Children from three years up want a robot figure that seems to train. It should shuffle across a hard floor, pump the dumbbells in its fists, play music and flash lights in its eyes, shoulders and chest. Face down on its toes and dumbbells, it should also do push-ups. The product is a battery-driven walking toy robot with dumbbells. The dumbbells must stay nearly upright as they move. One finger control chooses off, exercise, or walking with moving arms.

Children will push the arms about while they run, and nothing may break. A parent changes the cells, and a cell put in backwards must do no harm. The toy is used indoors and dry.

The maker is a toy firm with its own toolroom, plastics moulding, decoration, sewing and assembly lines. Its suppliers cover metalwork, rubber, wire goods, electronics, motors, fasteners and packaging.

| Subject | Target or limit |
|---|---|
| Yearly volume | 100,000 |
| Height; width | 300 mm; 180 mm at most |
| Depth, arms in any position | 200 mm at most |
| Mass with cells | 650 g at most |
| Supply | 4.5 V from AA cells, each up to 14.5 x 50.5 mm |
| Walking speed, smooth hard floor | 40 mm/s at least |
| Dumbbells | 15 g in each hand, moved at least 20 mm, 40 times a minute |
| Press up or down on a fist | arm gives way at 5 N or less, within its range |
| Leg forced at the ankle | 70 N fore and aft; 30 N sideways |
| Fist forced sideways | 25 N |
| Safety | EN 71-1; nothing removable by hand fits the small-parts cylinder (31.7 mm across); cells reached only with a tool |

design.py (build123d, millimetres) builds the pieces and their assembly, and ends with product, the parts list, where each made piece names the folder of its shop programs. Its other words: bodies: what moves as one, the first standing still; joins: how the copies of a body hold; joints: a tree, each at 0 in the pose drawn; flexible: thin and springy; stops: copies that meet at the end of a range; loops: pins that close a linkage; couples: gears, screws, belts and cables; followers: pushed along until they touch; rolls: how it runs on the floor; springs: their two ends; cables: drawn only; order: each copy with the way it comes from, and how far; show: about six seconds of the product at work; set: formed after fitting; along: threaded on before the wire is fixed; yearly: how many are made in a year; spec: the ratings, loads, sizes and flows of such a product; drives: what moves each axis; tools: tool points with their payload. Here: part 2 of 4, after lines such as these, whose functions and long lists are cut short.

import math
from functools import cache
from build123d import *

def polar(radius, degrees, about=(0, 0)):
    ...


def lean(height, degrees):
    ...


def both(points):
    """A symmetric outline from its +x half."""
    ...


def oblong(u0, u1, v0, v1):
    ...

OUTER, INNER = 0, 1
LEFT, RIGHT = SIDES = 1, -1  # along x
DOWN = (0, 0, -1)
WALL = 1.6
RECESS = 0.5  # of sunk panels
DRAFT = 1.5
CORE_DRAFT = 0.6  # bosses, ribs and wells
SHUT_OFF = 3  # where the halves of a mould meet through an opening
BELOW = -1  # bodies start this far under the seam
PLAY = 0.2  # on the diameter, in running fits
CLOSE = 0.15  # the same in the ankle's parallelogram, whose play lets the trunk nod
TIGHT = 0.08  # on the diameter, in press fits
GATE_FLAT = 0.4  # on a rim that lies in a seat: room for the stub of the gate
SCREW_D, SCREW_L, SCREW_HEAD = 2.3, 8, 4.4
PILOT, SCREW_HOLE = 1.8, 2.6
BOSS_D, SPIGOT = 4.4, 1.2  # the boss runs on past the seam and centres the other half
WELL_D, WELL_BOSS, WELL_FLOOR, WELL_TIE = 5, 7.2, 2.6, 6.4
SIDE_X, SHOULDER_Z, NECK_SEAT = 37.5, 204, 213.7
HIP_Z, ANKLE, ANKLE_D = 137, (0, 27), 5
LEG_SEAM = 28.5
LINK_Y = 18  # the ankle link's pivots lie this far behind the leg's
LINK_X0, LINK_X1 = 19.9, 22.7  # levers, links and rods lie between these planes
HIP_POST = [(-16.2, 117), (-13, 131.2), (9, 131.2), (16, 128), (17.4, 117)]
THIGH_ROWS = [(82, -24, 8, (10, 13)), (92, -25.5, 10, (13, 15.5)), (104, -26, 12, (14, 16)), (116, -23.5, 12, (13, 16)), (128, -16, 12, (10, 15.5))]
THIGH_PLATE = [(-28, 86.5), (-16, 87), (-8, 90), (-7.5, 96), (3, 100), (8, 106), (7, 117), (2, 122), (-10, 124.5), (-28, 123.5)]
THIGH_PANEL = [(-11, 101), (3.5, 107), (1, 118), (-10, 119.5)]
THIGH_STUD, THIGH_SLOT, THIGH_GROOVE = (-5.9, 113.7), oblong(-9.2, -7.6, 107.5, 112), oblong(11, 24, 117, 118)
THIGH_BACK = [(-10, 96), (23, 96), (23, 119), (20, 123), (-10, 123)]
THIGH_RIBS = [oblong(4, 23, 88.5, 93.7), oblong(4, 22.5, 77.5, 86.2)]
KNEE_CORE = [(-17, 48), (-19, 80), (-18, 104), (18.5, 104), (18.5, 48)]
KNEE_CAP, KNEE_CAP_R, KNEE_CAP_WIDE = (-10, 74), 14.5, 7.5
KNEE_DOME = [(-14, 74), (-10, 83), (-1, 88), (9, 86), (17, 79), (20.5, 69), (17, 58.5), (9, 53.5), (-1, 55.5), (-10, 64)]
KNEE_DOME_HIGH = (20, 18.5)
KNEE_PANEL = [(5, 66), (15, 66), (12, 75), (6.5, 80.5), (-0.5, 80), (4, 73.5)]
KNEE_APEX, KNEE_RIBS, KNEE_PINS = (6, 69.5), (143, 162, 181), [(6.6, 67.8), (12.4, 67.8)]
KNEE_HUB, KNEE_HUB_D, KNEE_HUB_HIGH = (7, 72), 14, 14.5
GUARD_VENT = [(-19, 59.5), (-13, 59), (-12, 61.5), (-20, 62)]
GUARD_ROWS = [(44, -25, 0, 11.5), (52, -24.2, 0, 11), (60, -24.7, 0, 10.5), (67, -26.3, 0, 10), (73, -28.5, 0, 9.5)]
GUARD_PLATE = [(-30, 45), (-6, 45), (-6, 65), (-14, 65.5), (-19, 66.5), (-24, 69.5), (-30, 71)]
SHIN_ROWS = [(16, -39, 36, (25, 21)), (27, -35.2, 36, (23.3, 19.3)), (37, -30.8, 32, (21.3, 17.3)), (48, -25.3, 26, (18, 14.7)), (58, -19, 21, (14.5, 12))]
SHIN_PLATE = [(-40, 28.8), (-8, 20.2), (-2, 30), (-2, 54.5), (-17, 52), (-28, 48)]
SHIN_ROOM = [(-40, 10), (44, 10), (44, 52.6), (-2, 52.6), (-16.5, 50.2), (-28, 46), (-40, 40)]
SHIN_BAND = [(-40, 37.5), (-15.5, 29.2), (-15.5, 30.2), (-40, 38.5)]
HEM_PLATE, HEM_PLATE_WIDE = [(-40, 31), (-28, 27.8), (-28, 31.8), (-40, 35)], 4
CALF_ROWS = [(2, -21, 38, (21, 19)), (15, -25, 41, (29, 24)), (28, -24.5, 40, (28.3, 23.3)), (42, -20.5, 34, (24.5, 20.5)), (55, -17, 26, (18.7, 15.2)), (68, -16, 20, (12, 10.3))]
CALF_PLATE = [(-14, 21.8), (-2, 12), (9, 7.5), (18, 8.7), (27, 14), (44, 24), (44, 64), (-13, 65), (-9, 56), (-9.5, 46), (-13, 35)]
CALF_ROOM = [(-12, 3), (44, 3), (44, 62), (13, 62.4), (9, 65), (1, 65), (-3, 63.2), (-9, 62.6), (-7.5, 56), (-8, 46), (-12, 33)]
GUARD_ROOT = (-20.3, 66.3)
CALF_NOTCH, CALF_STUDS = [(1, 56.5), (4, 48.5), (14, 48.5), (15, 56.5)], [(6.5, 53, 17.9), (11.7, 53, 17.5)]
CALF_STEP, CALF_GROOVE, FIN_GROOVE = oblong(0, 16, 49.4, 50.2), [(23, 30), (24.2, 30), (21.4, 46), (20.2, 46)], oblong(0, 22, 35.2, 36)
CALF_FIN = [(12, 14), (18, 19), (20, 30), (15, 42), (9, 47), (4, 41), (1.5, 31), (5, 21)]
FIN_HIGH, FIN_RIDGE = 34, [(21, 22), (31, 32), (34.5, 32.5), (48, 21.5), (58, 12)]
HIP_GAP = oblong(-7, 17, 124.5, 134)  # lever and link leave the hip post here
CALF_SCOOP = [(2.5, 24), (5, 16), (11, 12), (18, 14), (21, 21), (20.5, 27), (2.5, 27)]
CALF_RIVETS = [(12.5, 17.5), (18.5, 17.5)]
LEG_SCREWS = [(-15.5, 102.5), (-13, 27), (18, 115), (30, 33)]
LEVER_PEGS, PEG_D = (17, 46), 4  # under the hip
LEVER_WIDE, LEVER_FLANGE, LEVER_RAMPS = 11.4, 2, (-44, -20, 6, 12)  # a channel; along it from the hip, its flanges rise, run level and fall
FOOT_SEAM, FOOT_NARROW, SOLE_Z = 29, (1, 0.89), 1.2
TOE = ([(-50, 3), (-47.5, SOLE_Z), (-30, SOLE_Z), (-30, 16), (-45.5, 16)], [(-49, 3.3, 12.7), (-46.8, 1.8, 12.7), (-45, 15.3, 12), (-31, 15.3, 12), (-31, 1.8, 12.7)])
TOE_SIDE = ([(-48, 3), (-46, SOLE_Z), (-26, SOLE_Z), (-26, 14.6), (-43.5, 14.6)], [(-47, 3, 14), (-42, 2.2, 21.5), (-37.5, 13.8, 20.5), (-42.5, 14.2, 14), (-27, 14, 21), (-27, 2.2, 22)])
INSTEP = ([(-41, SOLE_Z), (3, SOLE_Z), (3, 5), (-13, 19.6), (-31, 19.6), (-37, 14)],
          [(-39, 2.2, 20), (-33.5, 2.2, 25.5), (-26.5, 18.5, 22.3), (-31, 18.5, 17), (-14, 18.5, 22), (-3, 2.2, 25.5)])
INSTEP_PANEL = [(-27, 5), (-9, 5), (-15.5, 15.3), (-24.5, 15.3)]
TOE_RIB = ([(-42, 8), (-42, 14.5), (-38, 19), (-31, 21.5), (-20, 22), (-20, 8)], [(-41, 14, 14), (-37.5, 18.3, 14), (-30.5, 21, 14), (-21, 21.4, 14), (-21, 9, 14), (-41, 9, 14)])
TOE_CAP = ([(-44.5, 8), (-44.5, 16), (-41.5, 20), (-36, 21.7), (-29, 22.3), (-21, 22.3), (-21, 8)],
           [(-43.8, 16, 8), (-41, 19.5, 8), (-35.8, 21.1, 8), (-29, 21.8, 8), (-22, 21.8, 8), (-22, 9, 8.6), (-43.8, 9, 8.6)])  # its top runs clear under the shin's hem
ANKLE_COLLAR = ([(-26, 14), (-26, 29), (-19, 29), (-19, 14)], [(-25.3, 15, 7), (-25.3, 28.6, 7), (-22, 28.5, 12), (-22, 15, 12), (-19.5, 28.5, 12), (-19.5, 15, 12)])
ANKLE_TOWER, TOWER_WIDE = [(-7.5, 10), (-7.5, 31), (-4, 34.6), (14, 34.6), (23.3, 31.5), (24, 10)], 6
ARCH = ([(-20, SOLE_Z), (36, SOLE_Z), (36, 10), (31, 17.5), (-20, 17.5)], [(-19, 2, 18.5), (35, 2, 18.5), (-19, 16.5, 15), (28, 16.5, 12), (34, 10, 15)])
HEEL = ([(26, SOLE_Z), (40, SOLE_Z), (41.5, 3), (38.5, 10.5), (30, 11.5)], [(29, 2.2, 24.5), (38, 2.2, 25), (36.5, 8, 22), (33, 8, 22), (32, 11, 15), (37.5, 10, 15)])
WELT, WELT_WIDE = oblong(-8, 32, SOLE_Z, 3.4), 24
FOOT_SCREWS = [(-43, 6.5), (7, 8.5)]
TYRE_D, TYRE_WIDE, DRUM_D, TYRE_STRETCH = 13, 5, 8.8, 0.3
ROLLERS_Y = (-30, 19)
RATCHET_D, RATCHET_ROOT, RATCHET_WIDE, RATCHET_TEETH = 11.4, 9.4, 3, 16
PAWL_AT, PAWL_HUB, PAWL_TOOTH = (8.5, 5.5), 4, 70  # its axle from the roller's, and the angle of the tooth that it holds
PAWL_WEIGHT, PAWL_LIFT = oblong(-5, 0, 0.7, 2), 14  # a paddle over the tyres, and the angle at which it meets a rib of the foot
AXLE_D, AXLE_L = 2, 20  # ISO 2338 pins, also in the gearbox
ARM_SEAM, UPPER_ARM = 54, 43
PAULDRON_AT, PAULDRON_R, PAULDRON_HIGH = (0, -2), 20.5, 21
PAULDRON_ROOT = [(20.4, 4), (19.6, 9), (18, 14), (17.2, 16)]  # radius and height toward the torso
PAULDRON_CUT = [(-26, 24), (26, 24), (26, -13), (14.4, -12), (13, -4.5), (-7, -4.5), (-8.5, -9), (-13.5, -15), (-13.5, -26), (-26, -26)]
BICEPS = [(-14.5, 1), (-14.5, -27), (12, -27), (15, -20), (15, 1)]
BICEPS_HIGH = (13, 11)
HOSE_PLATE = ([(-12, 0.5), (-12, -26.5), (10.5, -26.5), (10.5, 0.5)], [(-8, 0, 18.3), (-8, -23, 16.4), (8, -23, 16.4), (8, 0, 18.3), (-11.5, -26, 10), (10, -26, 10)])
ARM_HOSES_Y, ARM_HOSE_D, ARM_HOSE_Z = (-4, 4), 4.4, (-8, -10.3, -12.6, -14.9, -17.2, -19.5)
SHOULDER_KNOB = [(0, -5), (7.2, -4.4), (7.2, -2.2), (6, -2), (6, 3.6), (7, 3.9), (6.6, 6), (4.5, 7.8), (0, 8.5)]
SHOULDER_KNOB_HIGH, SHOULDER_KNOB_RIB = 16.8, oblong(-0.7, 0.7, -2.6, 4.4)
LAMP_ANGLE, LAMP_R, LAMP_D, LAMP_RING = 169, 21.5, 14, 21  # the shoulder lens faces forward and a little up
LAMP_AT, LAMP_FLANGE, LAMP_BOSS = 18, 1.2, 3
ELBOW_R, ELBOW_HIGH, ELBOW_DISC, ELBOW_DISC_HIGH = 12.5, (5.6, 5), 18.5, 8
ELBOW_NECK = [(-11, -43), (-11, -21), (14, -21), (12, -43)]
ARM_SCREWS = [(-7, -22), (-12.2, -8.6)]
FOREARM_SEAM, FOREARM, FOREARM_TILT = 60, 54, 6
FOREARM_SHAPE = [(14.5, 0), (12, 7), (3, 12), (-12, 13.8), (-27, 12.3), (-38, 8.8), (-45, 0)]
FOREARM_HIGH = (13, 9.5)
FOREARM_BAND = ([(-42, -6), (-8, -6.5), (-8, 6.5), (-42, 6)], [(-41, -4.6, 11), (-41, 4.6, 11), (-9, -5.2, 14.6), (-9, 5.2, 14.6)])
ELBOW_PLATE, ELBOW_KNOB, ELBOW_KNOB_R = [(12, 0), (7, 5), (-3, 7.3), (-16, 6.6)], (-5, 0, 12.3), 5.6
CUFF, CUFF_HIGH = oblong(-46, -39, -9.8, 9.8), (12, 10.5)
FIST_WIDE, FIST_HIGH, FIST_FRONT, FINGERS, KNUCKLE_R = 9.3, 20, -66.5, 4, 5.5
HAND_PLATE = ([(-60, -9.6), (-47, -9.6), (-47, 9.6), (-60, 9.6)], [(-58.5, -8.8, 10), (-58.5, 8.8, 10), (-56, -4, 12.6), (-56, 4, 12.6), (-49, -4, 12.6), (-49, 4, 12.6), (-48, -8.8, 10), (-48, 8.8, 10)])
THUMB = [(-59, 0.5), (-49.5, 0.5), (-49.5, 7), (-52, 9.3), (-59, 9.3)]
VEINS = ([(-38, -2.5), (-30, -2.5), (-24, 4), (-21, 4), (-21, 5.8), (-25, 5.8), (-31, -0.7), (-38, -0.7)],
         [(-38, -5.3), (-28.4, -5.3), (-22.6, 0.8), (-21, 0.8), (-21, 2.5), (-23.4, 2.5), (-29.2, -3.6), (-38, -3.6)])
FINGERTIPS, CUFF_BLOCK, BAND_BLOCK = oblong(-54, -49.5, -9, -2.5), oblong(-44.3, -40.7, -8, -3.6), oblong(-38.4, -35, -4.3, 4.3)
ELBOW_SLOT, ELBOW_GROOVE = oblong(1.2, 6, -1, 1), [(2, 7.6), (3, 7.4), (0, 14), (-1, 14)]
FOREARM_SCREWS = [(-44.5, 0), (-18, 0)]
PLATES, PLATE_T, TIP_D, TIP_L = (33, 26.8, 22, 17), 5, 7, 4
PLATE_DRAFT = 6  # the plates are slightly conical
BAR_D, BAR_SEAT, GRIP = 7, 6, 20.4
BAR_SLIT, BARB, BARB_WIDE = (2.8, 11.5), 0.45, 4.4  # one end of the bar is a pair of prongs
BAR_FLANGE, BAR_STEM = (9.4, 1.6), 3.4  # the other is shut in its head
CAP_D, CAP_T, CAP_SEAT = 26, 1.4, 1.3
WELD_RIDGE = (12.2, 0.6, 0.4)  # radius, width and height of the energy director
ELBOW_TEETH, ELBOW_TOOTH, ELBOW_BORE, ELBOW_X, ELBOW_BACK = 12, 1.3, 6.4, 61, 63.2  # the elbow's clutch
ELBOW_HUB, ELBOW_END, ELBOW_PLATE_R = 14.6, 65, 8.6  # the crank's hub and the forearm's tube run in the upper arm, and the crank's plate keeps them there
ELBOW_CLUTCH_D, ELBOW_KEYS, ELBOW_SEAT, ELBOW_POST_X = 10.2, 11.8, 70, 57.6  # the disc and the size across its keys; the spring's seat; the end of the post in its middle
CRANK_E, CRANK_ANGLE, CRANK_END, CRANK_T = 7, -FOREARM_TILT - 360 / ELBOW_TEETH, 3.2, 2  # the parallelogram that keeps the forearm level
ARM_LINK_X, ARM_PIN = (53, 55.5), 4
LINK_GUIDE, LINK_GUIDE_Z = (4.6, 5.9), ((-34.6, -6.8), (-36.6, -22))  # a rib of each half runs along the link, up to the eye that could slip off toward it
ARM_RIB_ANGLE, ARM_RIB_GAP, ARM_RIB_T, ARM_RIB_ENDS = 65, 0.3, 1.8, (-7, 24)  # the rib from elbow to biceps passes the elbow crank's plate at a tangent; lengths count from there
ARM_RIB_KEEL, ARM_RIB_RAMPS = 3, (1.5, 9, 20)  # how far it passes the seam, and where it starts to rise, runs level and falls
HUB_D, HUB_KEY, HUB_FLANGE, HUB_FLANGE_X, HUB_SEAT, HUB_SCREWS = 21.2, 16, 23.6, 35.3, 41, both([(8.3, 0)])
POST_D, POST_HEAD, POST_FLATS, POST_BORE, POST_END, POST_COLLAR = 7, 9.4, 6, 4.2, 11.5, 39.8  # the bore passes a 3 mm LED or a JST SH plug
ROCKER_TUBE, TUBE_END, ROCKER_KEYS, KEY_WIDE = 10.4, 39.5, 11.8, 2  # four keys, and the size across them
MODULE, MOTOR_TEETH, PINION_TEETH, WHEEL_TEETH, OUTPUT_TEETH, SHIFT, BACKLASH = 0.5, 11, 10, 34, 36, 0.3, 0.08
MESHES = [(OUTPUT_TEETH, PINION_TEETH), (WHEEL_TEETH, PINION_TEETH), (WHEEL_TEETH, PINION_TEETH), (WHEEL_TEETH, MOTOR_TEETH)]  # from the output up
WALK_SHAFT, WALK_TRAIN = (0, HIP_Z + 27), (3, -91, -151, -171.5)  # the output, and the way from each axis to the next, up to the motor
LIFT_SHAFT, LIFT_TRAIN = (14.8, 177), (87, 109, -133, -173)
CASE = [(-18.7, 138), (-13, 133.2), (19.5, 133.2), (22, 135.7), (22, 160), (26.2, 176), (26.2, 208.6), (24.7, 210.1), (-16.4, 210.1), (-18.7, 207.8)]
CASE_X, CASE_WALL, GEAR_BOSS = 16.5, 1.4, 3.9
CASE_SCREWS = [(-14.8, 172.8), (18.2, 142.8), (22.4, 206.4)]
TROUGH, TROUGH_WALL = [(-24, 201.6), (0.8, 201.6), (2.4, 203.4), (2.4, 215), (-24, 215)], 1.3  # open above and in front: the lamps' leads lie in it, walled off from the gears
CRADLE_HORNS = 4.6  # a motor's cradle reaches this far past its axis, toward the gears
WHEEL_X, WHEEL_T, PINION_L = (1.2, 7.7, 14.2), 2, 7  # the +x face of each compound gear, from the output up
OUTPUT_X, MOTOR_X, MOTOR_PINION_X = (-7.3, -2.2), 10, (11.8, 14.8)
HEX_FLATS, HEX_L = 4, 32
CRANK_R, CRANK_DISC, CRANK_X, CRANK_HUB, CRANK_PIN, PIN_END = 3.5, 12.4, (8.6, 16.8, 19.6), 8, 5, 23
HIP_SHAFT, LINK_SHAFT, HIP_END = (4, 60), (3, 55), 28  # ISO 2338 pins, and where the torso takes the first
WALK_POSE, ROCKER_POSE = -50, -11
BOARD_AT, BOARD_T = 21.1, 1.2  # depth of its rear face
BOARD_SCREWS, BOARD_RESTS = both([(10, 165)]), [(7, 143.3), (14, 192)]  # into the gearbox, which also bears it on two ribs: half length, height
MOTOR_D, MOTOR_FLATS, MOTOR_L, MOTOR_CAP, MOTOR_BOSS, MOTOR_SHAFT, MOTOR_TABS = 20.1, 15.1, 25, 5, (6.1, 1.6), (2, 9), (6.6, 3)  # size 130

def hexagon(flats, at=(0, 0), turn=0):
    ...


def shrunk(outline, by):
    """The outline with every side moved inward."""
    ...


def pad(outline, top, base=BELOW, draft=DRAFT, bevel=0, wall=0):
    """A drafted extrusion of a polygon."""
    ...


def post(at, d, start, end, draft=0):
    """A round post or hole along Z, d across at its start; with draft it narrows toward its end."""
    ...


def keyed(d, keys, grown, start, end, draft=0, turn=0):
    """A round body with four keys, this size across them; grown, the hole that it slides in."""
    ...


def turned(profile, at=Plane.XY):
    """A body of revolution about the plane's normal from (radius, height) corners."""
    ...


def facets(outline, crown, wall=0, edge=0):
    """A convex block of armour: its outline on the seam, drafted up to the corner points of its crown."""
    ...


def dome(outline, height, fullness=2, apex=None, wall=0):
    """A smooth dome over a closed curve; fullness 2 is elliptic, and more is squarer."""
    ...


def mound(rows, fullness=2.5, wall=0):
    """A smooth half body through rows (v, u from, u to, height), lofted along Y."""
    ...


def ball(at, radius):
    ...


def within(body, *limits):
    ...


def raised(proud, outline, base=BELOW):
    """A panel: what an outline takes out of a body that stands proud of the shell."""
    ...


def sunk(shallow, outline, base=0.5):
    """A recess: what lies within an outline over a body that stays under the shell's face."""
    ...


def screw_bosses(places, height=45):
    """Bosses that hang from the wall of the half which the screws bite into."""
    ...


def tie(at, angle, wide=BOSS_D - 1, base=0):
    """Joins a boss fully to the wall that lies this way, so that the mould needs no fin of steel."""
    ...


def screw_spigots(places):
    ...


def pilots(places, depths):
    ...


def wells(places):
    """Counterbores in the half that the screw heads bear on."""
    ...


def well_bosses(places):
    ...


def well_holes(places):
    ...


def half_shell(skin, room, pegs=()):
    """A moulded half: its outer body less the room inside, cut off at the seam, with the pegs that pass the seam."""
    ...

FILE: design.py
# ---------------------------------------------------------------- leg

def rows_of(rows, side, lower=0):
    return [(*row[:3], row[3][side] - lower) for row in rows]


def thigh_back(side, wall):
    wide = (10, 14.7)[side]
    return facets(THIGH_BACK, [(-10, 97, wide), (11, 97, wide), (11, 121, wide), (-10, 121, wide), (22, 96.5, wide - 3), (22, 119, wide - 3), (19, 122, wide - 4)], wall, 0 if wall else 1)


def leg_body(side, wall):
    """Hip post, thigh, knee, shin and calf as one body; with wall, the room inside it."""
    lower = 0.35 if wall and side == OUTER else 0  # the wall is thicker under the sunk panels
    with BuildPart() as leg:
        add(facets(KNEE_CORE, [(-12, 48, 10.7), (-13, 104, 11), (14.5, 104, 11), (14.5, 48, 10.7), (-17.5, 80, 8), (17.8, 104, 7), (17.8, 48, 7)], wall, 0 if wall else 1))
        wide = (3, 14.5)[side]
        add(facets(HIP_POST, [(-8, 117, wide + 0.5), (-7, 130.7, wide - 0.5), (8, 130.7, wide - 0.5), (14.5, 117, wide + 0.5), (-14, 117, wide * 0.6), (-11.5, 130.7, wide * 0.6), (15.3, 126, wide * 0.85)], wall))
        add(within(mound(rows_of(THIGH_ROWS, side, lower), (2.6, 2.5)[side], wall), pad(THIGH_PLATE, 30, wall=wall)))
        add(thigh_back(side, wall))
        add([pad(rib, 10.2, bevel=0.4 if wall else 2, wall=wall) for rib in THIGH_RIBS])
        add(turned([(0, BELOW), (KNEE_CAP_R - wall, BELOW), (KNEE_CAP_R - wall - 0.3, KNEE_CAP_WIDE - wall - 1), (KNEE_CAP_R - wall - 1.5, KNEE_CAP_WIDE - wall), (0, KNEE_CAP_WIDE - wall)], Plane((*KNEE_CAP, 0))))
        add(dome(KNEE_DOME, KNEE_DOME_HIGH[side] - lower, 2.6, KNEE_APEX, wall))
        add(within(mound(GUARD_ROWS, 2.8, wall), pad(GUARD_PLATE, 30, wall=wall)))
        if wall:  # the hem is open
            add([within(mound(rows_of(SHIN_ROWS, side), 2.4, wall), pad(SHIN_ROOM, 40)), post(GUARD_ROOT, 6, BELOW, 5.4, 3)])
            add(within(mound(rows_of(CALF_ROWS, side, lower), 2.5, wall), pad(CALF_ROOM, 40)))
        else:
            add(within(mound(rows_of(SHIN_ROWS, side), 2.4), pad(SHIN_PLATE, 40)))
            add(within(mound(rows_of(CALF_ROWS, side), 2.5), pad(CALF_PLATE, 40)))
    return leg.part


@cache
def leg_skin(side):
    shin, calf, thigh = (lambda by, rows=rows, n=n: mound(rows_of(rows, side), n, by) for rows, n in ((SHIN_ROWS, 2.4), (CALF_ROWS, 2.5), (THIGH_ROWS, 2.6)))
    knee = lambda by: dome(KNEE_DOME, KNEE_DOME_HIGH[side], 2.6, KNEE_APEX, by)
    with BuildPart() as leg:
        add(leg_body(side, 0))
        ribs = [post(polar(KNEE_CAP_R - 2.2, angle, KNEE_CAP), 6, BELOW, KNEE_CAP_WIDE - 1.2, 3) for angle in KNEE_RIBS]
        recesses = [sunk(shin(0.4), SHIN_BAND, -2), sunk(calf(RECESS), CALF_NOTCH, 10) - pad(CALF_STEP, 30, 10), sunk(mound(GUARD_ROWS, 2.8, RECESS), GUARD_VENT, 5)]
        add([*ribs, within(shin(-0.4), pad(HEM_PLATE, HEM_PLATE_WIDE))])
        if side == OUTER:
            recesses += [sunk(thigh(RECESS), THIGH_PANEL, 8), sunk(thigh(RECESS + 0.4), THIGH_SLOT, 8), sunk(thigh_back(side, RECESS), THIGH_GROOVE, 5), sunk(calf(RECESS), CALF_SCOOP, 15), sunk(calf(RECESS), CALF_GROOVE, 10)]
            add([*recesses, sunk(knee(RECESS), KNEE_PANEL, 10) - [post(at, 1.6, 10, 25, 1) for at in KNEE_PINS]], mode=Mode.SUBTRACT)
            add([calf_fin(0) - sunk(calf_fin(0.4), FIN_GROOVE, 20), post(THIGH_STUD, 2.4, 11.5, 13.6, 8), *(ball(at, 2.4) for at in CALF_STUDS)])
        else:
            hub = post(KNEE_HUB, KNEE_HUB_D, KNEE_HUB_HIGH, 25, -10) - pad(oblong(-8, 8, -0.7, 0.7), KNEE_HUB_HIGH + 0.6, 10).rotate(Axis.Z, -18).translate((*KNEE_HUB, 0))
            add([*recesses, hub, *(post(at, 5, 20, 30, -2) - calf(RECESS) for at in CALF_RIVETS), *wells(LEG_SCREWS)], mode=Mode.SUBTRACT)
    return leg.part


def calf_fin(wall):
    """The wedge on the outer calf: it rises from its upper tip and falls steeply under its ridge."""
    return within(dome(CALF_FIN, FIN_HIGH, 3.5, (12, 32), wall), facets(oblong(0, 22, 20, 60), [(u, v, h) for u in (2, 20) for v, h in FIN_RIDGE], wall))


def hip_angle(way):
    y, z = polar(way * CRANK_R, WALK_POSE, (0, WALK_SHAFT[1] - HIP_Z))
    return -math.degrees(math.atan2(y, z))


def leg_length():
    return (HIP_Z - ANKLE[1]) / math.cos(math.radians(hip_angle(RIGHT)))


def lever_posts(side):
    """The inner half's pegs pass through the leg lever into posts of the outer half, which press it down."""
    places = [(0, HIP_Z - down) for down in LEVER_PEGS]
    if side == INNER:
        return [post(at, PEG_D + 1.6, LEG_SEAM - LINK_X0, 20, -CORE_DRAFT) + post(at, PEG_D + 0.04, LEG_SEAM - LINK_X0 + 1, 2.5, CORE_DRAFT) - post(at, PILOT, 2, cored, CORE_DRAFT) for at, cored in zip(places, (12.6, 9))]
    return [post(at, PEG_D + 2.6, LINK_X1 - LEG_SEAM, 20, -CORE_DRAFT) - post(at, PEG_D + 0.2, LINK_X1 - LEG_SEAM - 1, 8.4, CORE_DRAFT) for at in places]


def ankle_post(side):
    """The outer half's post runs through the foot into a socket of the inner half."""
    at, tower = (ANKLE[0], HIP_Z - leg_length()), LEG_SEAM - FOOT_SEAM + TOWER_WIDE
    if side == INNER:
        return post(at, ANKLE_D + 3, tower + PLAY, 30, -CORE_DRAFT) - post(at, ANKLE_D + PLAY, tower - 1, 21, CORE_DRAFT)
    return post(at, ANKLE_D, -tower - 3.5, 30, -CORE_DRAFT) - post(at, ANKLE_D - 2.2, -tower - 4, 21, CORE_DRAFT)


@cache
def leg_room(side):
    with BuildPart() as room:
        add(leg_body(side, WALL))
        if side == INNER:
            add(pad(HIP_GAP, 10, draft=SHUT_OFF))
            add([post(KNEE_HUB, KNEE_HUB_D + 2 * WALL, KNEE_HUB_HIGH - WALL, 25, -10), ankle_post(side), *well_bosses(LEG_SCREWS), tie(LEG_SCREWS[2], 10, WELL_TIE), tie(LEG_SCREWS[3], 20, WELL_TIE, 5), *lever_posts(side)], mode=Mode.SUBTRACT)
            add(well_holes(LEG_SCREWS))
        else:
            add(calf_fin(WALL))
            shoulders = [pad(oblong(ANKLE[0] - 0.8, ANKLE[0] + 0.8, ANKLE[1] + way * 2, ANKLE[1] + way * 5), 30, FOOT_SEAM - LEG_SEAM + TOWER_WIDE + PLAY, -CORE_DRAFT) for way in SIDES]
            add([*screw_bosses(LEG_SCREWS), tie(LEG_SCREWS[2], 0), *lever_posts(side), ankle_post(side), *shoulders], mode=Mode.SUBTRACT)
            add(pilots(LEG_SCREWS, (10, 18, 6.5, 16)))
    return room.part


def leg_pegs():
    return screw_spigots(LEG_SCREWS) + [peg.split(Plane.XY, Keep.BOTTOM) for peg in (*lever_posts(OUTER), ankle_post(OUTER))]


@cache
def make_left_leg_outer():
    return half_shell(leg_skin(OUTER), leg_room(OUTER), leg_pegs())


def make_right_leg_outer():
    return mirror(make_left_leg_outer(), Plane.XY)


@cache
def make_right_leg_inner():
    return half_shell(leg_skin(INNER), leg_room(INNER))


def make_left_leg_inner():
    return mirror(make_right_leg_inner(), Plane.XY)


# ---------------------------------------------------------------- foot

def foot_block(block, side, wall=0, edge=0):
    return facets(block[0], [(u, v, h * (FOOT_NARROW[side] if h > 15 else 1)) for u, v, h in block[1]], wall, edge)


def foot_body(side, wall):
    with BuildPart() as foot:
        add([foot_block(block, side, wall, 0 if wall else 0.7) for block in (TOE, INSTEP)] + [foot_block(block, side, wall) for block in (TOE_SIDE, ARCH, HEEL)])
        add([foot_block(block, side, wall, 0 if wall else 1.2) for block in (TOE_RIB, TOE_CAP)] + [foot_block(ANKLE_COLLAR, side, wall), pad(ANKLE_TOWER, TOWER_WIDE, wall=wall)])
    return foot.part


def roller_axles():
    return [(y, TYRE_D / 2) for y in ROLLERS_Y]


def pawl_axles():
    return [(y + PAWL_AT[0], z + PAWL_AT[1]) for y, z in roller_axles()]


def link_pin():
    return ANKLE[0] + LINK_Y, ANKLE[1]


def ankle_bore(side):
    """Each half of it follows the taper of the leg's post."""
    d = ANKLE_D + CLOSE + 2 * lean(TOWER_WIDE + 3.5, CORE_DRAFT)
    return post(ANKLE, d, -0.5, TOWER_WIDE + 0.5, (-CORE_DRAFT, CORE_DRAFT)[side])


def pawl_stop(at):
    """The rib that a pawl's paddle meets, well before the pawl could fall over backward."""
    u, v = PAWL_WEIGHT[-1]
    y, z = polar(math.hypot(u, v), math.degrees(math.atan2(v, u)) - PAWL_LIFT, at)
    return pad(oblong(y - 0.6, y + 1, z, z + 3.2), 30, 0, -CORE_DRAFT)


@cache
def foot_skin(side):
    with BuildPart() as foot:
        add(foot_body(side, 0))
        add(pad(WELT, WELT_WIDE * FOOT_NARROW[side]))
        if side == OUTER:
            add(raised(foot_block(INSTEP, side, -0.5), shrunk(INSTEP_PANEL, -1.3), 18))  # the panel's frame
            add([sunk(foot_block(INSTEP, side, RECESS), INSTEP_PANEL, 18), ankle_bore(side)], mode=Mode.SUBTRACT)
        else:
            add(post(link_pin(), CRANK_PIN + 0.04, TOWER_WIDE - 1, FOOT_SEAM - CRANK_X[2], CORE_DRAFT))
            add(wells(FOOT_SCREWS) + [post(link_pin(), PILOT + 0.04, FOOT_SEAM - CRANK_X[2] + 1, 2.6, CORE_DRAFT)], mode=Mode.SUBTRACT)
    return foot.part


@cache
def foot_room(side):
    seat = TYRE_WIDE + RATCHET_WIDE / 2 + PLAY
    with BuildPart() as room:
        add(foot_body(side, WALL))
        add([post(ANKLE, ANKLE_D + 4, 0, 10, -CORE_DRAFT), *map(pawl_stop, pawl_axles())] + [post(at, BOSS_D, seat, 30, -CORE_DRAFT) for at in roller_axles() + pawl_axles()], mode=Mode.SUBTRACT)
        add([tie(at, -90, 2.4, seat + 0.5) for at in roller_axles()] + [tie(pawl_axles()[1], 60, base=seat + 0.5)], mode=Mode.SUBTRACT)
        add([pad(oblong(y - TYRE_D / 2 - 0.3, y + TYRE_D / 2 + 0.3, 0.5, 6), seat + 0.3) for y in ROLLERS_Y])  # the tyres stand through the sole
        add([post(at, AXLE_D + 0.12, seat - 1, AXLE_L / 2 + 0.2, CORE_DRAFT) for at in roller_axles() + pawl_axles()])
        if side == OUTER:
            add([*screw_bosses(FOOT_SCREWS), tie(FOOT_SCREWS[0], -90, 2.4)], mode=Mode.SUBTRACT)
            add(pilots(FOOT_SCREWS, (13, 13)))
        else:
            add(well_bosses(FOOT_SCREWS) + [tie(FOOT_SCREWS[0], angle, WELL_TIE) for angle in (-90, 160)] + [post(link_pin(), CRANK_PIN, 1.4, 10, -CORE_DRAFT)], mode=Mode.SUBTRACT)
            add([*well_holes(FOOT_SCREWS), ankle_bore(side)])
    return room.part


@cache
def make_left_foot_outer():
    return half_shell(foot_skin(OUTER), foot_room(OUTER), screw_spigots(FOOT_SCREWS))


def make_right_foot_outer():
    return mirror(make_left_foot_outer(), Plane.XY)


@cache
def make_right_foot_inner():
    return half_shell(foot_skin(INNER), foot_room(INNER))


def make_left_foot_inner():
    return mirror(make_right_foot_inner(), Plane.XY)


# ---------------------------------------------------------------- upper arm

def lamp_axis():
    """Plane whose normal runs from the shoulder axis out through the shoulder lens."""
    return Plane((0, 0, 0), x_dir=(0, 0, -1), z_dir=(*polar(1, LAMP_ANGLE), 0))


def pauldron(side, wall):
    if side == OUTER:
        with BuildPart() as cap:
            with BuildSketch(Plane.XZ):
                with Locations((0, -1)):
                    Ellipse(PAULDRON_R - wall, PAULDRON_HIGH + 1 - wall)
                with Locations((0, BELOW)):
                    Rectangle(30, 30, align=Align.MIN, mode=Mode.INTERSECT)
            revolve(axis=Axis.Z)
        return cap.part.translate((*PAULDRON_AT, 0))
    top = PAULDRON_ROOT[-1][1] - wall
    with BuildPart() as root:
        with BuildSketch(Plane.XZ):
            with BuildLine():
                side_line = ThreePointArc((PAULDRON_R + 0.03 - wall, BELOW), (PAULDRON_ROOT[1][0] - wall, PAULDRON_ROOT[1][1] - 1), (PAULDRON_ROOT[-1][0] - wall * 0.7, top))
                Polyline(side_line @ 1, (0, top), (0, BELOW), side_line @ 0)
            make_face()
        revolve(axis=Axis.Z)
    return root.part.translate((*PAULDRON_AT, 0))


def upper_arm_body(side, wall):
    elbow, high = (0, -UPPER_ARM), BICEPS_HIGH[side]
    with BuildPart() as arm:
        if side == OUTER:
            add([within(pauldron(side, wall), pad(PAULDRON_CUT, 30, -2, wall=wall) + pad(oblong(-30, 30, -30, 30), 5 - wall, -3)), facets(*HOSE_PLATE, wall)])
        else:
            add([pauldron(side, wall), turned([(0, BELOW), (ELBOW_DISC / 2 - wall, BELOW), (ELBOW_DISC / 2 - 0.3 - wall, ELBOW_DISC_HIGH - 1 - wall), (ELBOW_DISC / 2 - 1.5 - wall, ELBOW_DISC_HIGH - wall), (0, ELBOW_DISC_HIGH - wall)], Plane((*elbow, 0)))])
        add(pad(BICEPS, high, bevel=2.4 - wall / 2, wall=wall))
        add([pad(ELBOW_NECK, ELBOW_HIGH[side], wall=wall), post(elbow, 2 * (ELBOW_R - wall), BELOW, ELBOW_HIGH[side] - wall, DRAFT)])
        add(turned([(0, 12), (LAMP_RING / 2 + 1 - wall, 12), (LAMP_RING / 2 - wall, LAMP_R - 3.5 - wall), (LAMP_RING / 2 - 1.6 - wall, LAMP_R - 0.6 - wall), (0, LAMP_R + 0.2 - wall)], lamp_axis()))
    return arm.part


@cache
def upper_arm_skin(side):
    with BuildPart() as arm:
        add(upper_arm_body(side, 0))
        if side == OUTER:
            knob = Plane((0, 0, SHOULDER_KNOB_HIGH), x_dir=(0, 0, -1), z_dir=(0, 1, 0))
            add([turned(SHOULDER_KNOB, knob), pad(SHOULDER_KNOB_RIB, SHOULDER_KNOB_HIGH + 6.6, SHOULDER_KNOB_HIGH + 4)])
            add([ball((y, z, 16.9 + 0.083 * (z + 8) + 0.3), ARM_HOSE_D / 2) for y in ARM_HOSES_Y for z in ARM_HOSE_Z])
            add(post((0, -UPPER_ARM), ELBOW_HUB + 3.4, 3, ELBOW_END - ARM_SEAM, CORE_DRAFT))
            add(post((0, -UPPER_ARM), ELBOW_HUB + PLAY, ELBOW_HIGH[side] - WALL - 0.1, ELBOW_END + 1 - ARM_SEAM, -CORE_DRAFT), mode=Mode.SUBTRACT)
        else:
            add([*wells(ARM_SCREWS), hub_key(0.05, ARM_SEAM - POST_COLLAR + PLAY, 17)], mode=Mode.SUBTRACT)
    return arm.part


def hub_key(grow, start, end, draft=0):
    """The flatted end of the arm hub's neck, which turns the upper arm."""
    return within(post((0, 0), HUB_D + 2 * grow, start, end, draft), Solid.make_box(40, HUB_KEY + 2 * grow, 80, Plane((-20, -HUB_KEY / 2 - grow, -40))))


def saddles():
    """Two ribs take the link's pull off the shoulder post, close under its crank."""
    tip = ARM_SEAM - post_x() + 0.4
    ribs = [pad([(-1.7, way * 4), (1.7, way * 4), (1.7, way * 6.1), (0.7, way * 7.1), (0.7, way * 21), (-0.7, way * 21), (-0.7, way * 7.1), (-1.7, way * 6.1)], 20, tip, -CORE_DRAFT) for way in SIDES]
    return [within(rib, post(PAULDRON_AT, 2 * PAULDRON_R - 2, 0, 20)) for rib in ribs]


def post_keeper():
    """A rib of the outer half that passes the seam and keeps the shoulder post in the arm."""
    return pad(oblong(-0.6, 0.6, 2.8, 30), 30, 0, -CORE_DRAFT), pad(oblong(-0.6, 0.6, 2.8, POST_HEAD / 2 + 0.5), 0, post_x() + CRANK_T + PLAY - ARM_SEAM, 0)


def elbow_rib():
    """The outer half alone carries the elbow: this rib ties its neck to the biceps, and its keel reaches into the inner half."""
    near, far = ELBOW_PLATE_R + ARM_RIB_GAP, ELBOW_PLATE_R + ARM_RIB_GAP + ARM_RIB_T
    (start, *level), slim = ARM_RIB_RAMPS, lean(ARM_RIB_KEEL, CORE_DRAFT)
    root = [(*corner, 0) for corner in oblong(start, ARM_RIB_ENDS[1], near, far)]
    keel = ConvexPolyhedron(root + [(*corner, -ARM_RIB_KEEL) for corner in oblong(*level, near + slim, far - slim)], mode=Mode.PRIVATE)
    return [body.rotate(Axis.Z, ARM_RIB_ANGLE).translate((0, -UPPER_ARM, 0)) for body in (pad(oblong(*ARM_RIB_ENDS, near, far), 20, 0, -CORE_DRAFT), keel)]


def arm_pegs():
    return [*screw_spigots(ARM_SCREWS), post_keeper()[1], elbow_rib()[1]]

@cache
def upper_arm_room(side):
    r, back, front = LAMP_D / 2 + 0.1, LAMP_AT - 0.1, LAMP_AT + LAMP_FLANGE + 0.1
    with BuildPart() as room:
        add(upper_arm_body(side, WALL))
        add(pad(oblong(-14, 14, LAMP_AT - 1.4, 30), 30, draft=-CORE_DRAFT).rotate(Axis.Z, LAMP_ANGLE - 90), mode=Mode.SUBTRACT)
        add(turned([(0, 12), (r - 0.8, 12), (r - 0.8, back - 0.1), (r + LAMP_FLANGE, back), (r + LAMP_FLANGE, front), (r, front + 0.1), (r, LAMP_R + 0.3), (0, LAMP_R + 0.8)], lamp_axis()))
        add(pad(oblong(-LAMP_D / 2 - 0.7, LAMP_D / 2 + 0.7, LAMP_AT - 2, LAMP_AT + 0.2), 0.9).rotate(Axis.Z, LAMP_ANGLE - 90))  # for the lens's key
        guide = abs(ARM_LINK_X[1 - side] - ARM_SEAM) + PLAY
        add(pad(oblong(*LINK_GUIDE, *LINK_GUIDE_Z[side]), 20, guide, -CORE_DRAFT), mode=Mode.SUBTRACT)  # keeps the link on its pins
        if side == OUTER:
            add([post((0, 0.5), 8, 10, SHOULDER_KNOB_HIGH + 3.5, 5), pad(oblong(-10.5, -5, -5.2, 0), 14.6, 9, 3)])
            add(screw_bosses(ARM_SCREWS) + [post_keeper()[0], elbow_rib()[0]], mode=Mode.SUBTRACT)
            add(pilots(ARM_SCREWS, (11, 11)))
        else:
            recess = ARM_SEAM - POST_COLLAR + PLAY
            add([*well_bosses(ARM_SCREWS), tie(ARM_SCREWS[1], 205, 2.4), *saddles(), hub_key(WALL, ARM_SEAM - HUB_SEAT, 16)], mode=Mode.SUBTRACT)
            add(well_holes(ARM_SCREWS) + [post(at, SCREW_HOLE, 12, recess) for at in HUB_SCREWS] + [post((0, 0), POST_HEAD, ARM_SEAM - post_x(), recess, CORE_DRAFT)])
    return room.part


@cache
def make_left_upper_arm_outer():
    return half_shell(upper_arm_skin(OUTER), upper_arm_room(OUTER), arm_pegs())


def make_right_upper_arm_outer():
    return mirror(make_left_upper_arm_outer(), Plane.XY)


@cache
def make_right_upper_arm_inner():
    return half_shell(upper_arm_skin(INNER), upper_arm_room(INNER))


def make_left_upper_arm_inner():
    return mirror(make_right_upper_arm_inner(), Plane.XY)


# ---------------------------------------------------------------- forearm and fist

def about_y(points):
    """A symmetric outline from its +v half."""
    return [(u, v) for v, u in both([(v, u) for u, v in points])]


@cache
def forearm_dome(side, wall):
    return dome(about_y(FOREARM_SHAPE), FOREARM_HIGH[side], (2.5, 3.4)[side], (-12, 0), wall)


def elbow_gap(wall):
    """Where the inner half ends, round the upper arm's lower end."""
    r = ELBOW_R + 0.7 + wall
    return pad([(-80, -20), (-4.5 - wall, -20), *(polar(r / 0.99, a) for a in (245 - 3 * wall, 225, 210, 195, 180)), (-r, 20), (-80, 20)], 30, -3)


def forearm_body(side, wall):
    half = FIST_HIGH / 2
    with BuildPart() as arm:
        add(forearm_dome(side, wall) if side == OUTER else within(forearm_dome(side, wall), elbow_gap(wall)))
        add(pad(CUFF, CUFF_HIGH[side], bevel=0 if wall else 1.5, wall=wall))
        add(facets(oblong(FIST_FRONT + 0.7, -36, -half, half), [(u, v, h) for u, h in ((FIST_FRONT + 1.1, 4), (FIST_FRONT + 2.6, FIST_WIDE - 2.2), (FIST_FRONT + 5.6, FIST_WIDE - 0.7), (-37, FIST_WIDE - 0.7)) for v in (0.2 - half, half - 0.2)], wall))
        if side == OUTER:
            add([facets(*FOREARM_BAND, wall), facets(*HAND_PLATE, wall)])
    return arm.part


@cache
def finger():
    """Half a finger, curled round the bar."""
    with BuildPart() as bent:
        with BuildSketch(Plane.XZ) as curl:
            Polygon((FIST_FRONT, BELOW), (-51, BELOW), (-51.3, FIST_WIDE), (FIST_FRONT + 0.4, FIST_WIDE), align=None)
            fillet(curl.vertices().group_by(Axis.Y)[-1].sort_by(Axis.X)[0], KNUCKLE_R)
        extrude(amount=FIST_HIGH / FINGERS / 2 - 0.15, both=True)
        fillet([edge for edge in bent.edges() if abs(edge.center().Y) > 1 and edge.center().Z > BELOW + 0.1 and edge.center().X < -52], 1.1)
    return bent.part


@cache
def forearm_skin(side):
    pitch = (FIST_HIGH - 0.6) / FINGERS
    with BuildPart() as arm:
        add(forearm_body(side, 0))
        add([finger().translate((0, (k + 0.5 - FINGERS / 2) * pitch, 0)) for k in range(FINGERS)])
        if side == OUTER:
            add([sunk(forearm_dome(side, RECESS), [(u, way * v) for u, v in ELBOW_GROOVE], -2) for way in SIDES], mode=Mode.SUBTRACT)
            add([raised(forearm_dome(side, -1.5), about_y(ELBOW_PLATE)) - sunk(forearm_dome(side, -0.6), ELBOW_SLOT, 5), ball(ELBOW_KNOB, ELBOW_KNOB_R), raised(facets(*FOREARM_BAND, -0.8), BAND_BLOCK, 8)])
            add([sunk(facets(*FOREARM_BAND, RECESS), oblong(-34, -22, -3.2, 3.2), 8)] + [post((-52.5, v), 2, 10.6, 14, -8) for v in (-6.3, 6.3)], mode=Mode.SUBTRACT)
        else:
            add([pad(THUMB, FIST_WIDE + 1.8, 4, bevel=0.8), pad(FINGERTIPS, FIST_WIDE + 1, 4, bevel=0.5), pad(CUFF_BLOCK, CUFF_HIGH[side] + 1, 6, bevel=0.5)])
            add([*(raised(forearm_dome(side, -0.9), vein, 3) for vein in VEINS), raised(forearm_dome(side, -1.3), oblong(-21.5, -14.8, -5, 7.5), 3)])
            add(wells(FOREARM_SCREWS), mode=Mode.SUBTRACT)
    return arm.part


def elbow_tube():
    """The forearm's journal, and in it the post that the elbow crank is screwed to."""
    return post((0, 0), ELBOW_HUB, 0, 20, -CORE_DRAFT), post((0, 0), BOSS_D + PLAY, ELBOW_POST_X - FOREARM_SEAM, 20, -CORE_DRAFT)


def elbow_pocket():
    """The room in the tube for the clutch; one keyway runs on into the knob, to core it out."""
    seat, grown = ELBOW_SEAT - FOREARM_SEAM, PLAY + 2 * lean(ELBOW_BACK + ELBOW_TOOTH - FOREARM_SEAM - BELOW, CORE_DRAFT)
    core = pad(oblong(-ELBOW_KEYS / 2, -2.9, -KEY_WIDE / 2, KEY_WIDE / 2), ELBOW_KNOB[2] + 2.5, seat - 1, 1)
    return keyed(ELBOW_CLUTCH_D, ELBOW_KEYS, grown, BELOW, seat, CORE_DRAFT) + core - elbow_tube()[1]


def elbow_pilot():
    return post((0, 0), PILOT + 0.06, ELBOW_POST_X - FOREARM_SEAM - 1, ELBOW_SEAT - FOREARM_SEAM, CORE_DRAFT)


def forearm_pegs():
    return [*screw_spigots(FOREARM_SCREWS), (elbow_tube()[1] - elbow_pilot()).split(Plane.XY, Keep.BOTTOM)]


@cache
def forearm_room(side):
    with BuildPart() as room:
        add(forearm_body(side, WALL))
        add(Solid.make_cylinder((BAR_D + 0.3) / 2, FIST_HIGH + 1, Plane((-FOREARM, -FIST_HIGH / 2 - 0.5, 0), x_dir=(0, 0, -1), z_dir=(0, 1, 0))))
        if side == OUTER:
            add([*screw_bosses(FOREARM_SCREWS), elbow_tube()[0]], mode=Mode.SUBTRACT)
            add([*pilots(FOREARM_SCREWS, (9.5, 12)), elbow_pocket(), elbow_pilot()])
        else:
            add([*well_bosses(FOREARM_SCREWS), tie(FOREARM_SCREWS[0], 0, 4, 6.5)], mode=Mode.SUBTRACT)
            add(well_holes(FOREARM_SCREWS))
    return room.part


@cache
def make_left_forearm_outer():
    return half_shell(forearm_skin(OUTER), forearm_room(OUTER), forearm_pegs())


def make_right_forearm_outer():
    return mirror(make_left_forearm_outer(), Plane.XY)


@cache
def make_right_forearm_inner():
    return half_shell(forearm_skin(INNER), forearm_room(INNER))


def make_left_forearm_inner():
    return mirror(make_right_forearm_inner(), Plane.XY)


# ---------------------------------------------------------------- dumbbell

def dumbbell_room():
    """The hollow of a head, from the seat of its cap up into the tip."""
    top = len(PLATES) * PLATE_T
    steps = [(d / 2 - PLATE_T / 2 - 0.9 + dr, (k + dz) * PLATE_T - 1.3) for k, d in enumerate(PLATES[1:], 1) for dr, dz in ((0.1, 0), (0, 1))]
    return turned([(0, -1), (CAP_D / 2 + 0.05, -1), (CAP_D / 2 + 0.05, CAP_T), (CAP_D / 2 - CAP_SEAT, CAP_T), (CAP_D / 2 - CAP_SEAT - 0.1, PLATE_T - 1.3), *steps, (2.2, top - 1.3), (2.1, top + TIP_L - 1.5), (0, top + TIP_L - 1.5)])


@cache
def make_dumbbell_head():
    r, top = PLATE_T / 2, len(PLATES) * PLATE_T
    with BuildPart() as head:
        with BuildSketch(Plane.XZ):
            for k, d in enumerate(PLATES):
                rim = (d / 2 - r, k * PLATE_T + r)
                u, v = polar(r, 90 - PLATE_DRAFT, rim)
                with BuildLine():
                    edge = ThreePointArc((rim[0], k * PLATE_T), (d / 2, rim[1]), (u, v))
                    Polyline(edge @ 1, (0, v + lean(u, PLATE_DRAFT)), (0, k * PLATE_T), edge @ 0)
                make_face()
            with Locations((0, top)):
                RectangleRounded(TIP_D, 2 * TIP_L, 1)
            split(bisect_by=Plane.YZ)
        revolve(axis=Axis.Z)
        add(dumbbell_room(), mode=Mode.SUBTRACT)
    return head.part


@cache
def make_dumbbell_cap(welded=True):
    """Welded into its head by ultrasound: the ridge round its rim melts, and what it leaves over lies as a bead inside the seat."""
    r, wide, high = WELD_RIDGE
    seat = CAP_D / 2 - CAP_SEAT - 0.05
    ridge = [(r - wide / 2, CAP_T), (r + wide / 2, CAP_T), (r, CAP_T + high)]
    bead = [(seat - wide * r / seat, CAP_T), (seat, CAP_T), (seat, CAP_T + high)]
    with BuildPart() as cap:
        with BuildSketch():
            Circle(CAP_D / 2)
            split(bisect_by=Plane.YZ.offset(CAP_D / 2 - GATE_FLAT), keep=Keep.BOTTOM)
        extrude(amount=CAP_T)
        add(post((0, 0), BAR_D + 3, 0, BAR_SEAT, 1))
        add(post((0, 0), BAR_D + PLAY, BAR_SEAT, 0, -CORE_DRAFT), mode=Mode.SUBTRACT)
        add(turned(bead if welded else ridge))
    return cap.part


@cache
def make_dumbbell_bar():
    """Lies in the fist, along X. Its flange is welded shut in one head, so that it never comes free as a small part;
    the other head snaps on the barbs. Each head is too wide for the small-parts cylinder of EN 71-1."""
    r, seat, (slit, prong), (flange, thick) = BAR_D / 2, GRIP / 2 + BAR_SEAT, BAR_SLIT, BAR_FLANGE
    tip, axis = seat + 2.6, Plane((0, 0, 0), x_dir=(0, 1, 0), z_dir=(1, 0, 0))
    stem = GRIP / 2 + len(PLATES) * PLATE_T + TIP_L - 1.7  # ends at the floor of the head's tip
    shank = turned([(0, -stem), (BAR_STEM / 2, -stem), (BAR_STEM / 2, -seat - thick), (flange / 2, -seat - thick), (flange / 2, -seat), (r, -seat), (r, seat + 0.8), (r - 0.6, tip), (0, tip)], axis)
    barbs = turned([(0, seat), (r, seat), (r + BARB, seat + BARB), (r + BARB, seat + 0.8), (r - 0.6, tip), (0, tip)], axis)
    with BuildPart() as bar:
        add([shank, within(barbs, Solid.make_box(2 * tip, 2 * BAR_D, BARB_WIDE, Plane((0, -BAR_D, -BARB_WIDE / 2))))])
        hollows = [pad(oblong(tip - prong, tip + 1, -slit / 2, slit / 2), BAR_D, 0, -1), pad(oblong(1 - seat, tip - prong - 2, -slit / 2, slit / 2), BAR_D, 0.9, -1)]
        add(hollows + [hollow.mirror(Plane.XY) for hollow in hollows], mode=Mode.SUBTRACT)
    return bar.part


# ---------------------------------------------------------------- gearbox

def train(output, ways):
    """The axes of one drive: output, three compound gears, motor."""
    axes = [output]
    for way, mesh in zip(ways, MESHES):
        axes.append(polar(MODULE * sum(mesh) / 2, way, axes[-1]))
    return axes


def trains():
    return train(WALK_SHAFT, WALK_TRAIN), train(LIFT_SHAFT, LIFT_TRAIN)


def pin_start(wheel_x):
    """Where the pin of a compound gear begins along x."""
    return min(wheel_x - (WHEEL_T + PINION_L - AXLE_L) / 2, CASE_X - 0.2) - AXLE_L


def gear_bosses(way):
    """Each carries one end of a gear's pin and keeps the gear in its place."""
    bosses = []
    for axes in trains():
        for at, x in zip(axes[1:], WHEEL_X):
            tip, floor = (x, pin_start(x) + AXLE_L) if way == LEFT else (WHEEL_T + PINION_L - x, -pin_start(x))
            bosses.append((post(at, GEAR_BOSS, tip + 0.2, CASE_X, -CORE_DRAFT), post(at, AXLE_D + 0.02, floor + 0.2, tip - 0.5, -CORE_DRAFT), tip))
    return bosses


def motor_seat(at):
    """The room in a cradle: the motor's can, snug at its front end, and under it a ledge at each round end."""
    flats, start = MOTOR_FLATS / 2 + 0.1, 4
    rounds = post(at, MOTOR_D + 0.2, start, MOTOR_X + 0.05, CORE_DRAFT) + post(at, MOTOR_D - 1.8, start, CASE_X - CASE_WALL, CORE_DRAFT)
    return within(rounds, pad(oblong(at[0] - flats, at[0] + flats, at[1] - 15, at[1] + 15), 20, start, CORE_DRAFT))


def board_pilot():
    """For a screw of the board; a slide cores it from the front."""
    (x, z), long = BOARD_SCREWS[0], SCREW_L - BOARD_T + 0.8
    return Plane((-BOARD_AT, z, x), x_dir=(0, 0, 1), z_dir=(1, 0, 0)).location * post((0, 0), PILOT + 0.06, 0, long, CORE_DRAFT)


def hip_shafts():
    return [((0, HIP_Z), HIP_SHAFT[0]), ((LINK_Y, HIP_Z), LINK_SHAFT[0])]


@cache
def case_skin(way):
    x, z = BOARD_SCREWS[0]
    with BuildPart() as case:
        add(pad(CASE, CASE_X, draft=CORE_DRAFT))
        add([post(at, d + 2.8, CASE_X - 1, LINK_X0 - 0.2, 1) for at, d in hip_shafts()] + [post((0, SHOULDER_Z), POST_D + 3, CASE_X - 1, CRANK_X[1], 1)])
        add([pad(oblong(-BOARD_AT, CASE[0][0] + 1, high - wide / 2, high + wide / 2), long, draft=CORE_DRAFT) for long, high, wide in [(x + 3, z, 5.4), *((*rest, 1.4) for rest in BOARD_RESTS)]])  # the board lies on these
        add(pad(oblong(-BOARD_AT, CASE[0][0], z - 2.4, z + 2.4), x + 2.4, 0, 0))
        add([board_pilot(), pad(hexagon(POST_FLATS + 0.06, (0, SHOULDER_Z), CRANK_ANGLE), CRANK_X[1] + 0.2, POST_END - 0.3, -CORE_DRAFT)], mode=Mode.SUBTRACT)
        if way == LEFT:
            add([post(axes[3], BOSS_D, CASE_X - 1, CASE_X + 1.2, 1) for axes in trains()])
            add(wells(CASE_SCREWS), mode=Mode.SUBTRACT)
    return case.part


@cache
def case_room(way):
    outputs, motors = ([axes[k] for axes in trains()] for k in (0, 4))
    with BuildPart() as room:
        add(pad(CASE, CASE_X, draft=CORE_DRAFT, wall=CASE_WALL))
        add([boss for boss, _, _ in gear_bosses(way)] + [post(at, CRANK_HUB + 2.4, CRANK_X[0] + 0.2, 20, -CORE_DRAFT) for at in outputs], mode=Mode.SUBTRACT)
        socket, (x, z) = post((0, SHOULDER_Z), POST_FLATS + 3.2, POST_END - 0.2, 20, -CORE_DRAFT), BOARD_SCREWS[0]
        add([socket, pad(shrunk(TROUGH, -TROUGH_WALL), 20, draft=-0.5), pad(oblong(-BOARD_AT, SCREW_L - BOARD_T + 2 - BOARD_AT, z - 2.2, z + 2.2), 20, x - 2.2, -CORE_DRAFT)], mode=Mode.SUBTRACT)
        if way == LEFT:  # a cradle grips the front of each motor round more than half of its can
            add([within(post((y, z), MOTOR_D + 2.8, 5, 20, -CORE_DRAFT), pad(oblong(y - 13, y + CRADLE_HORNS, z - 13, z + 13), 20, 4, -CORE_DRAFT)) for y, z in motors] + well_bosses(CASE_SCREWS), mode=Mode.SUBTRACT)
            add(pad(oblong(motors[0][0] - 8, motors[0][0] + CRADLE_HORNS, CASE[1][1], motors[0][1] - 6), 20, 5, -CORE_DRAFT), mode=Mode.SUBTRACT)  # joins the lower one to the floor
            add([body for at in motors for body in (motor_seat(at), post(at, 5.4, 14, CASE_X + 0.5))] + well_holes(CASE_SCREWS))  # the hole clears the stub of the pinion's gate
        else:  # the wall takes its rear bearing and lets its terminals out
            add([post(at, BOSS_D + 1.6, 0, 20, -CORE_DRAFT) for at in CASE_SCREWS], mode=Mode.SUBTRACT)
            add([post((y, z + up), d, 14, CASE_X + 0.5) for y, z in motors for up, d in ((0, MOTOR_BOSS[0] + 0.1), (MOTOR_TABS[0], 3.2), (-MOTOR_TABS[0], 3.2))] + pilots(CASE_SCREWS, (14, 14, 14)))
        add([hole for _, hole, _ in gear_bosses(way)] + [post(at, CRANK_HUB + PLAY + 0.1, CRANK_X[0], CASE_X + 0.3, CORE_DRAFT) for at in outputs])
        add([post(at, d + 0.02, LINK_X0, 14, -CORE_DRAFT) for at, d in hip_shafts()])
        add(within(pad(TROUGH, CASE_X - CASE_WALL, draft=CORE_DRAFT), pad(shrunk(CASE, -1.5), 20, draft=SHUT_OFF)) - socket)
    return room.part


def case_pegs():
    return screw_spigots(CASE_SCREWS) + [(boss - hole).split(Plane.XY, Keep.BOTTOM) for boss, hole, tip in gear_bosses(RIGHT) if tip < 0]


@cache
def make_gearbox_left():
    return half_shell(case_skin(LEFT), case_room(LEFT))


@cache
def make_gearbox_right():
    return mirror(half_shell(case_skin(RIGHT), case_room(RIGHT), case_pegs()), Plane.XY)


@cache
def teeth(count):
    """Involute teeth of 20 degrees, one of them on +X. Pinions are shifted out and wheels in; the wheels take the backlash."""
    pinion = count <= MOTOR_TEETH
    pitch, shift, angle = MODULE * count / 2, SHIFT if pinion else -SHIFT, math.radians(20)
    base, root, tip = pitch * math.cos(angle), pitch + MODULE * (shift - 1.25), pitch + MODULE * (shift + (1 if pinion else 0.9))
    thick = MODULE * (math.pi / 2 + 2 * shift * math.tan(angle)) - (0 if pinion else BACKLASH)
    involute = lambda r: math.sqrt((r / base) ** 2 - 1) - math.acos(base / r) if r > base else 0
    half = lambda r: math.degrees(thick / 2 / pitch + involute(pitch) - involute(r))
    start = max(base, root + 0.1)
    at = lambda r, way, tooth=0: polar(r, 360 * tooth / count + way * half(r))
    with BuildLine() as tooth:
        for way in SIDES:
            Line(at(root, way), at(start, way))
            ThreePointArc(at(start, way), at(0.55 * start + 0.45 * tip, way), at(tip, way))
        ThreePointArc(at(tip, -1), at(tip, 0), at(tip, 1))
        RadiusArc(at(root, 1), at(root, -1, 1), -root)
    return Face(Wire([edge.rotate(Axis.Z, 360 * k / count) for k in range(count) for edge in tooth.edges()]))


def gear_bore():
    """A core pin from each face forms half of it."""
    length = WHEEL_T + PINION_L
    return [post((0, 0), AXLE_D + PLAY, end, -length / 2, CORE_DRAFT) for end in (0, -length)]


@cache
def make_compound_gear():
    with BuildPart() as gear:
        extrude(teeth(WHEEL_TEETH), WHEEL_T, dir=DOWN)
        extrude(teeth(PINION_TEETH), WHEEL_T + PINION_L, dir=DOWN)
        add(gear_bore(), mode=Mode.SUBTRACT)
    return gear.part


@cache
def make_motor_pinion():
    with BuildPart() as pinion:
        extrude(teeth(MOTOR_TEETH), MOTOR_PINION_X[1] - MOTOR_PINION_X[0], dir=DOWN)
        with Locations(pinion.faces().sort_by(Axis.Z)[0]):
            CounterSinkHole((MOTOR_SHAFT[0] - 0.04) / 2, MOTOR_SHAFT[0] / 2 + 0.3)
    return pinion.part


@cache
def make_output_gear():
    hub_end = 0.2 - CRANK_X[0] - OUTPUT_X[1]
    with BuildPart() as gear:
        extrude(teeth(OUTPUT_TEETH), OUTPUT_X[1] - OUTPUT_X[0], dir=DOWN)
        add(post((0, 0), 13, OUTPUT_X[0] - OUTPUT_X[1], -2, 2), mode=Mode.SUBTRACT)
        add(post((0, 0), HEX_FLATS + 3.6, -1, hub_end, CORE_DRAFT))
        with BuildSketch():
            RegularPolygon((HEX_FLATS - TIGHT) / 2, 6, major_radius=False, rotation=30)
        extrude(amount=-10, mode=Mode.SUBTRACT)
        add(post((0, 0), HEX_FLATS + 0.9, hub_end, hub_end + 0.45, 45), mode=Mode.SUBTRACT)  # lead-in
    return gear.part


@cache
def make_output_shaft():
    with BuildPart() as shaft:
        with BuildSketch():
            RegularPolygon(HEX_FLATS / 2, 6, major_radius=False)
        extrude(amount=HEX_L / 2, both=True)
    return shaft.part


def stud(at, d, start, end):
    """A pin with a lead-in at its end."""
    length = abs(end - start)
    return turned([(0, 0), (d / 2, 0), (d / 2 - (length > 3.5) * lean(length, CORE_DRAFT), length - 0.4), (d / 2 - 0.45, length), (0, length)], Plane((*at, start), z_dir=(0, 0, end - start)))


def crank_socket():
    inner = CRANK_X[0] - CRANK_X[1]
    return pad(hexagon(HEX_FLATS - TIGHT, turn=30), HEX_L / 2 + 0.2 - CRANK_X[1], inner - 1, 0) + post((0, 0), HEX_FLATS + 0.9, inner, inner + 0.45, 45)


@cache
def make_crank():
    """Its hub is the output shaft's journal; its pin works a leg lever or an arm rod. It bears 70 N at an ankle."""
    inner, _, face = (x - CRANK_X[1] for x in CRANK_X)
    with BuildPart() as crank:
        with BuildSketch():
            Circle(CRANK_DISC / 2)
        extrude(amount=face)
        add([stud((0, 0), CRANK_HUB, 0, inner), stud((CRANK_R, 0), CRANK_PIN, face, PIN_END - CRANK_X[1])])
        add([crank_socket(), post((CRANK_R, 0), PILOT + 0.04, PIN_END - CRANK_X[1], 0, CORE_DRAFT)], mode=Mode.SUBTRACT)
    return crank.part


# ---------------------------------------------------------------- leg linkage

def shaft_hub(d, end):
    """Bearing on a shaft, which reaches out to this value of x, and its bore."""
    return post((0, 0), d + 4, 0, end - LINK_X0, CORE_DRAFT), post((0, 0), d + CLOSE, 0, end - LINK_X0)


@cache
def make_leg_lever():
    """Bears 70 N at the ankle fore and aft, and 30 N sideways."""
    reach, thick, long = WALK_SHAFT[1] - HIP_Z, LINK_X1 - LINK_X0, HIP_END - 0.3 - LINK_X0
    slot, edge = 2 * CRANK_R + 0.6, LEVER_WIDE / 2
    hub, bore = shaft_hub(HIP_SHAFT[0], HIP_END - 0.3)
    with BuildPart() as flanges:
        with BuildSketch(Plane.XZ):
            Polygon((LEVER_RAMPS[0], 0), (LEVER_RAMPS[-1], 0), *list(zip(LEVER_RAMPS, (thick, long, long, thick)))[::-1], align=None)
        extrude(amount=edge, both=True)
        add(pad(oblong(-60, 60, LEVER_FLANGE - edge, edge - LEVER_FLANGE), 10, thick, -CORE_DRAFT), mode=Mode.SUBTRACT)
    with BuildPart() as lever:
        with BuildSketch():
            SlotCenterPoint(((reach + slot / 2 - LEVER_PEGS[1]) / 2, 0), (reach + slot / 2, 0), LEVER_WIDE)
        extrude(amount=thick)
        add([flanges.part, hub, pad(oblong(-3, 3, -edge, edge), long, 0, CORE_DRAFT)])
        add(pad(oblong(-60, 60, -edge, edge), 10, 0, CORE_DRAFT), mode=Mode.INTERSECT)
        with BuildSketch():
            with Locations((reach, 0)):
                SlotCenterToCenter(slot, CRANK_PIN + PLAY)
            with Locations((-LEVER_PEGS[0], 0)):
                Circle((PEG_D + 0.1) / 2)
            with Locations((-LEVER_PEGS[1], 0)):
                SlotCenterToCenter(0.6, PEG_D + 0.1)  # takes up the scatter between the pegs
        extrude(amount=thick, mode=Mode.SUBTRACT)
        add(bore, mode=Mode.SUBTRACT)
    return lever.part
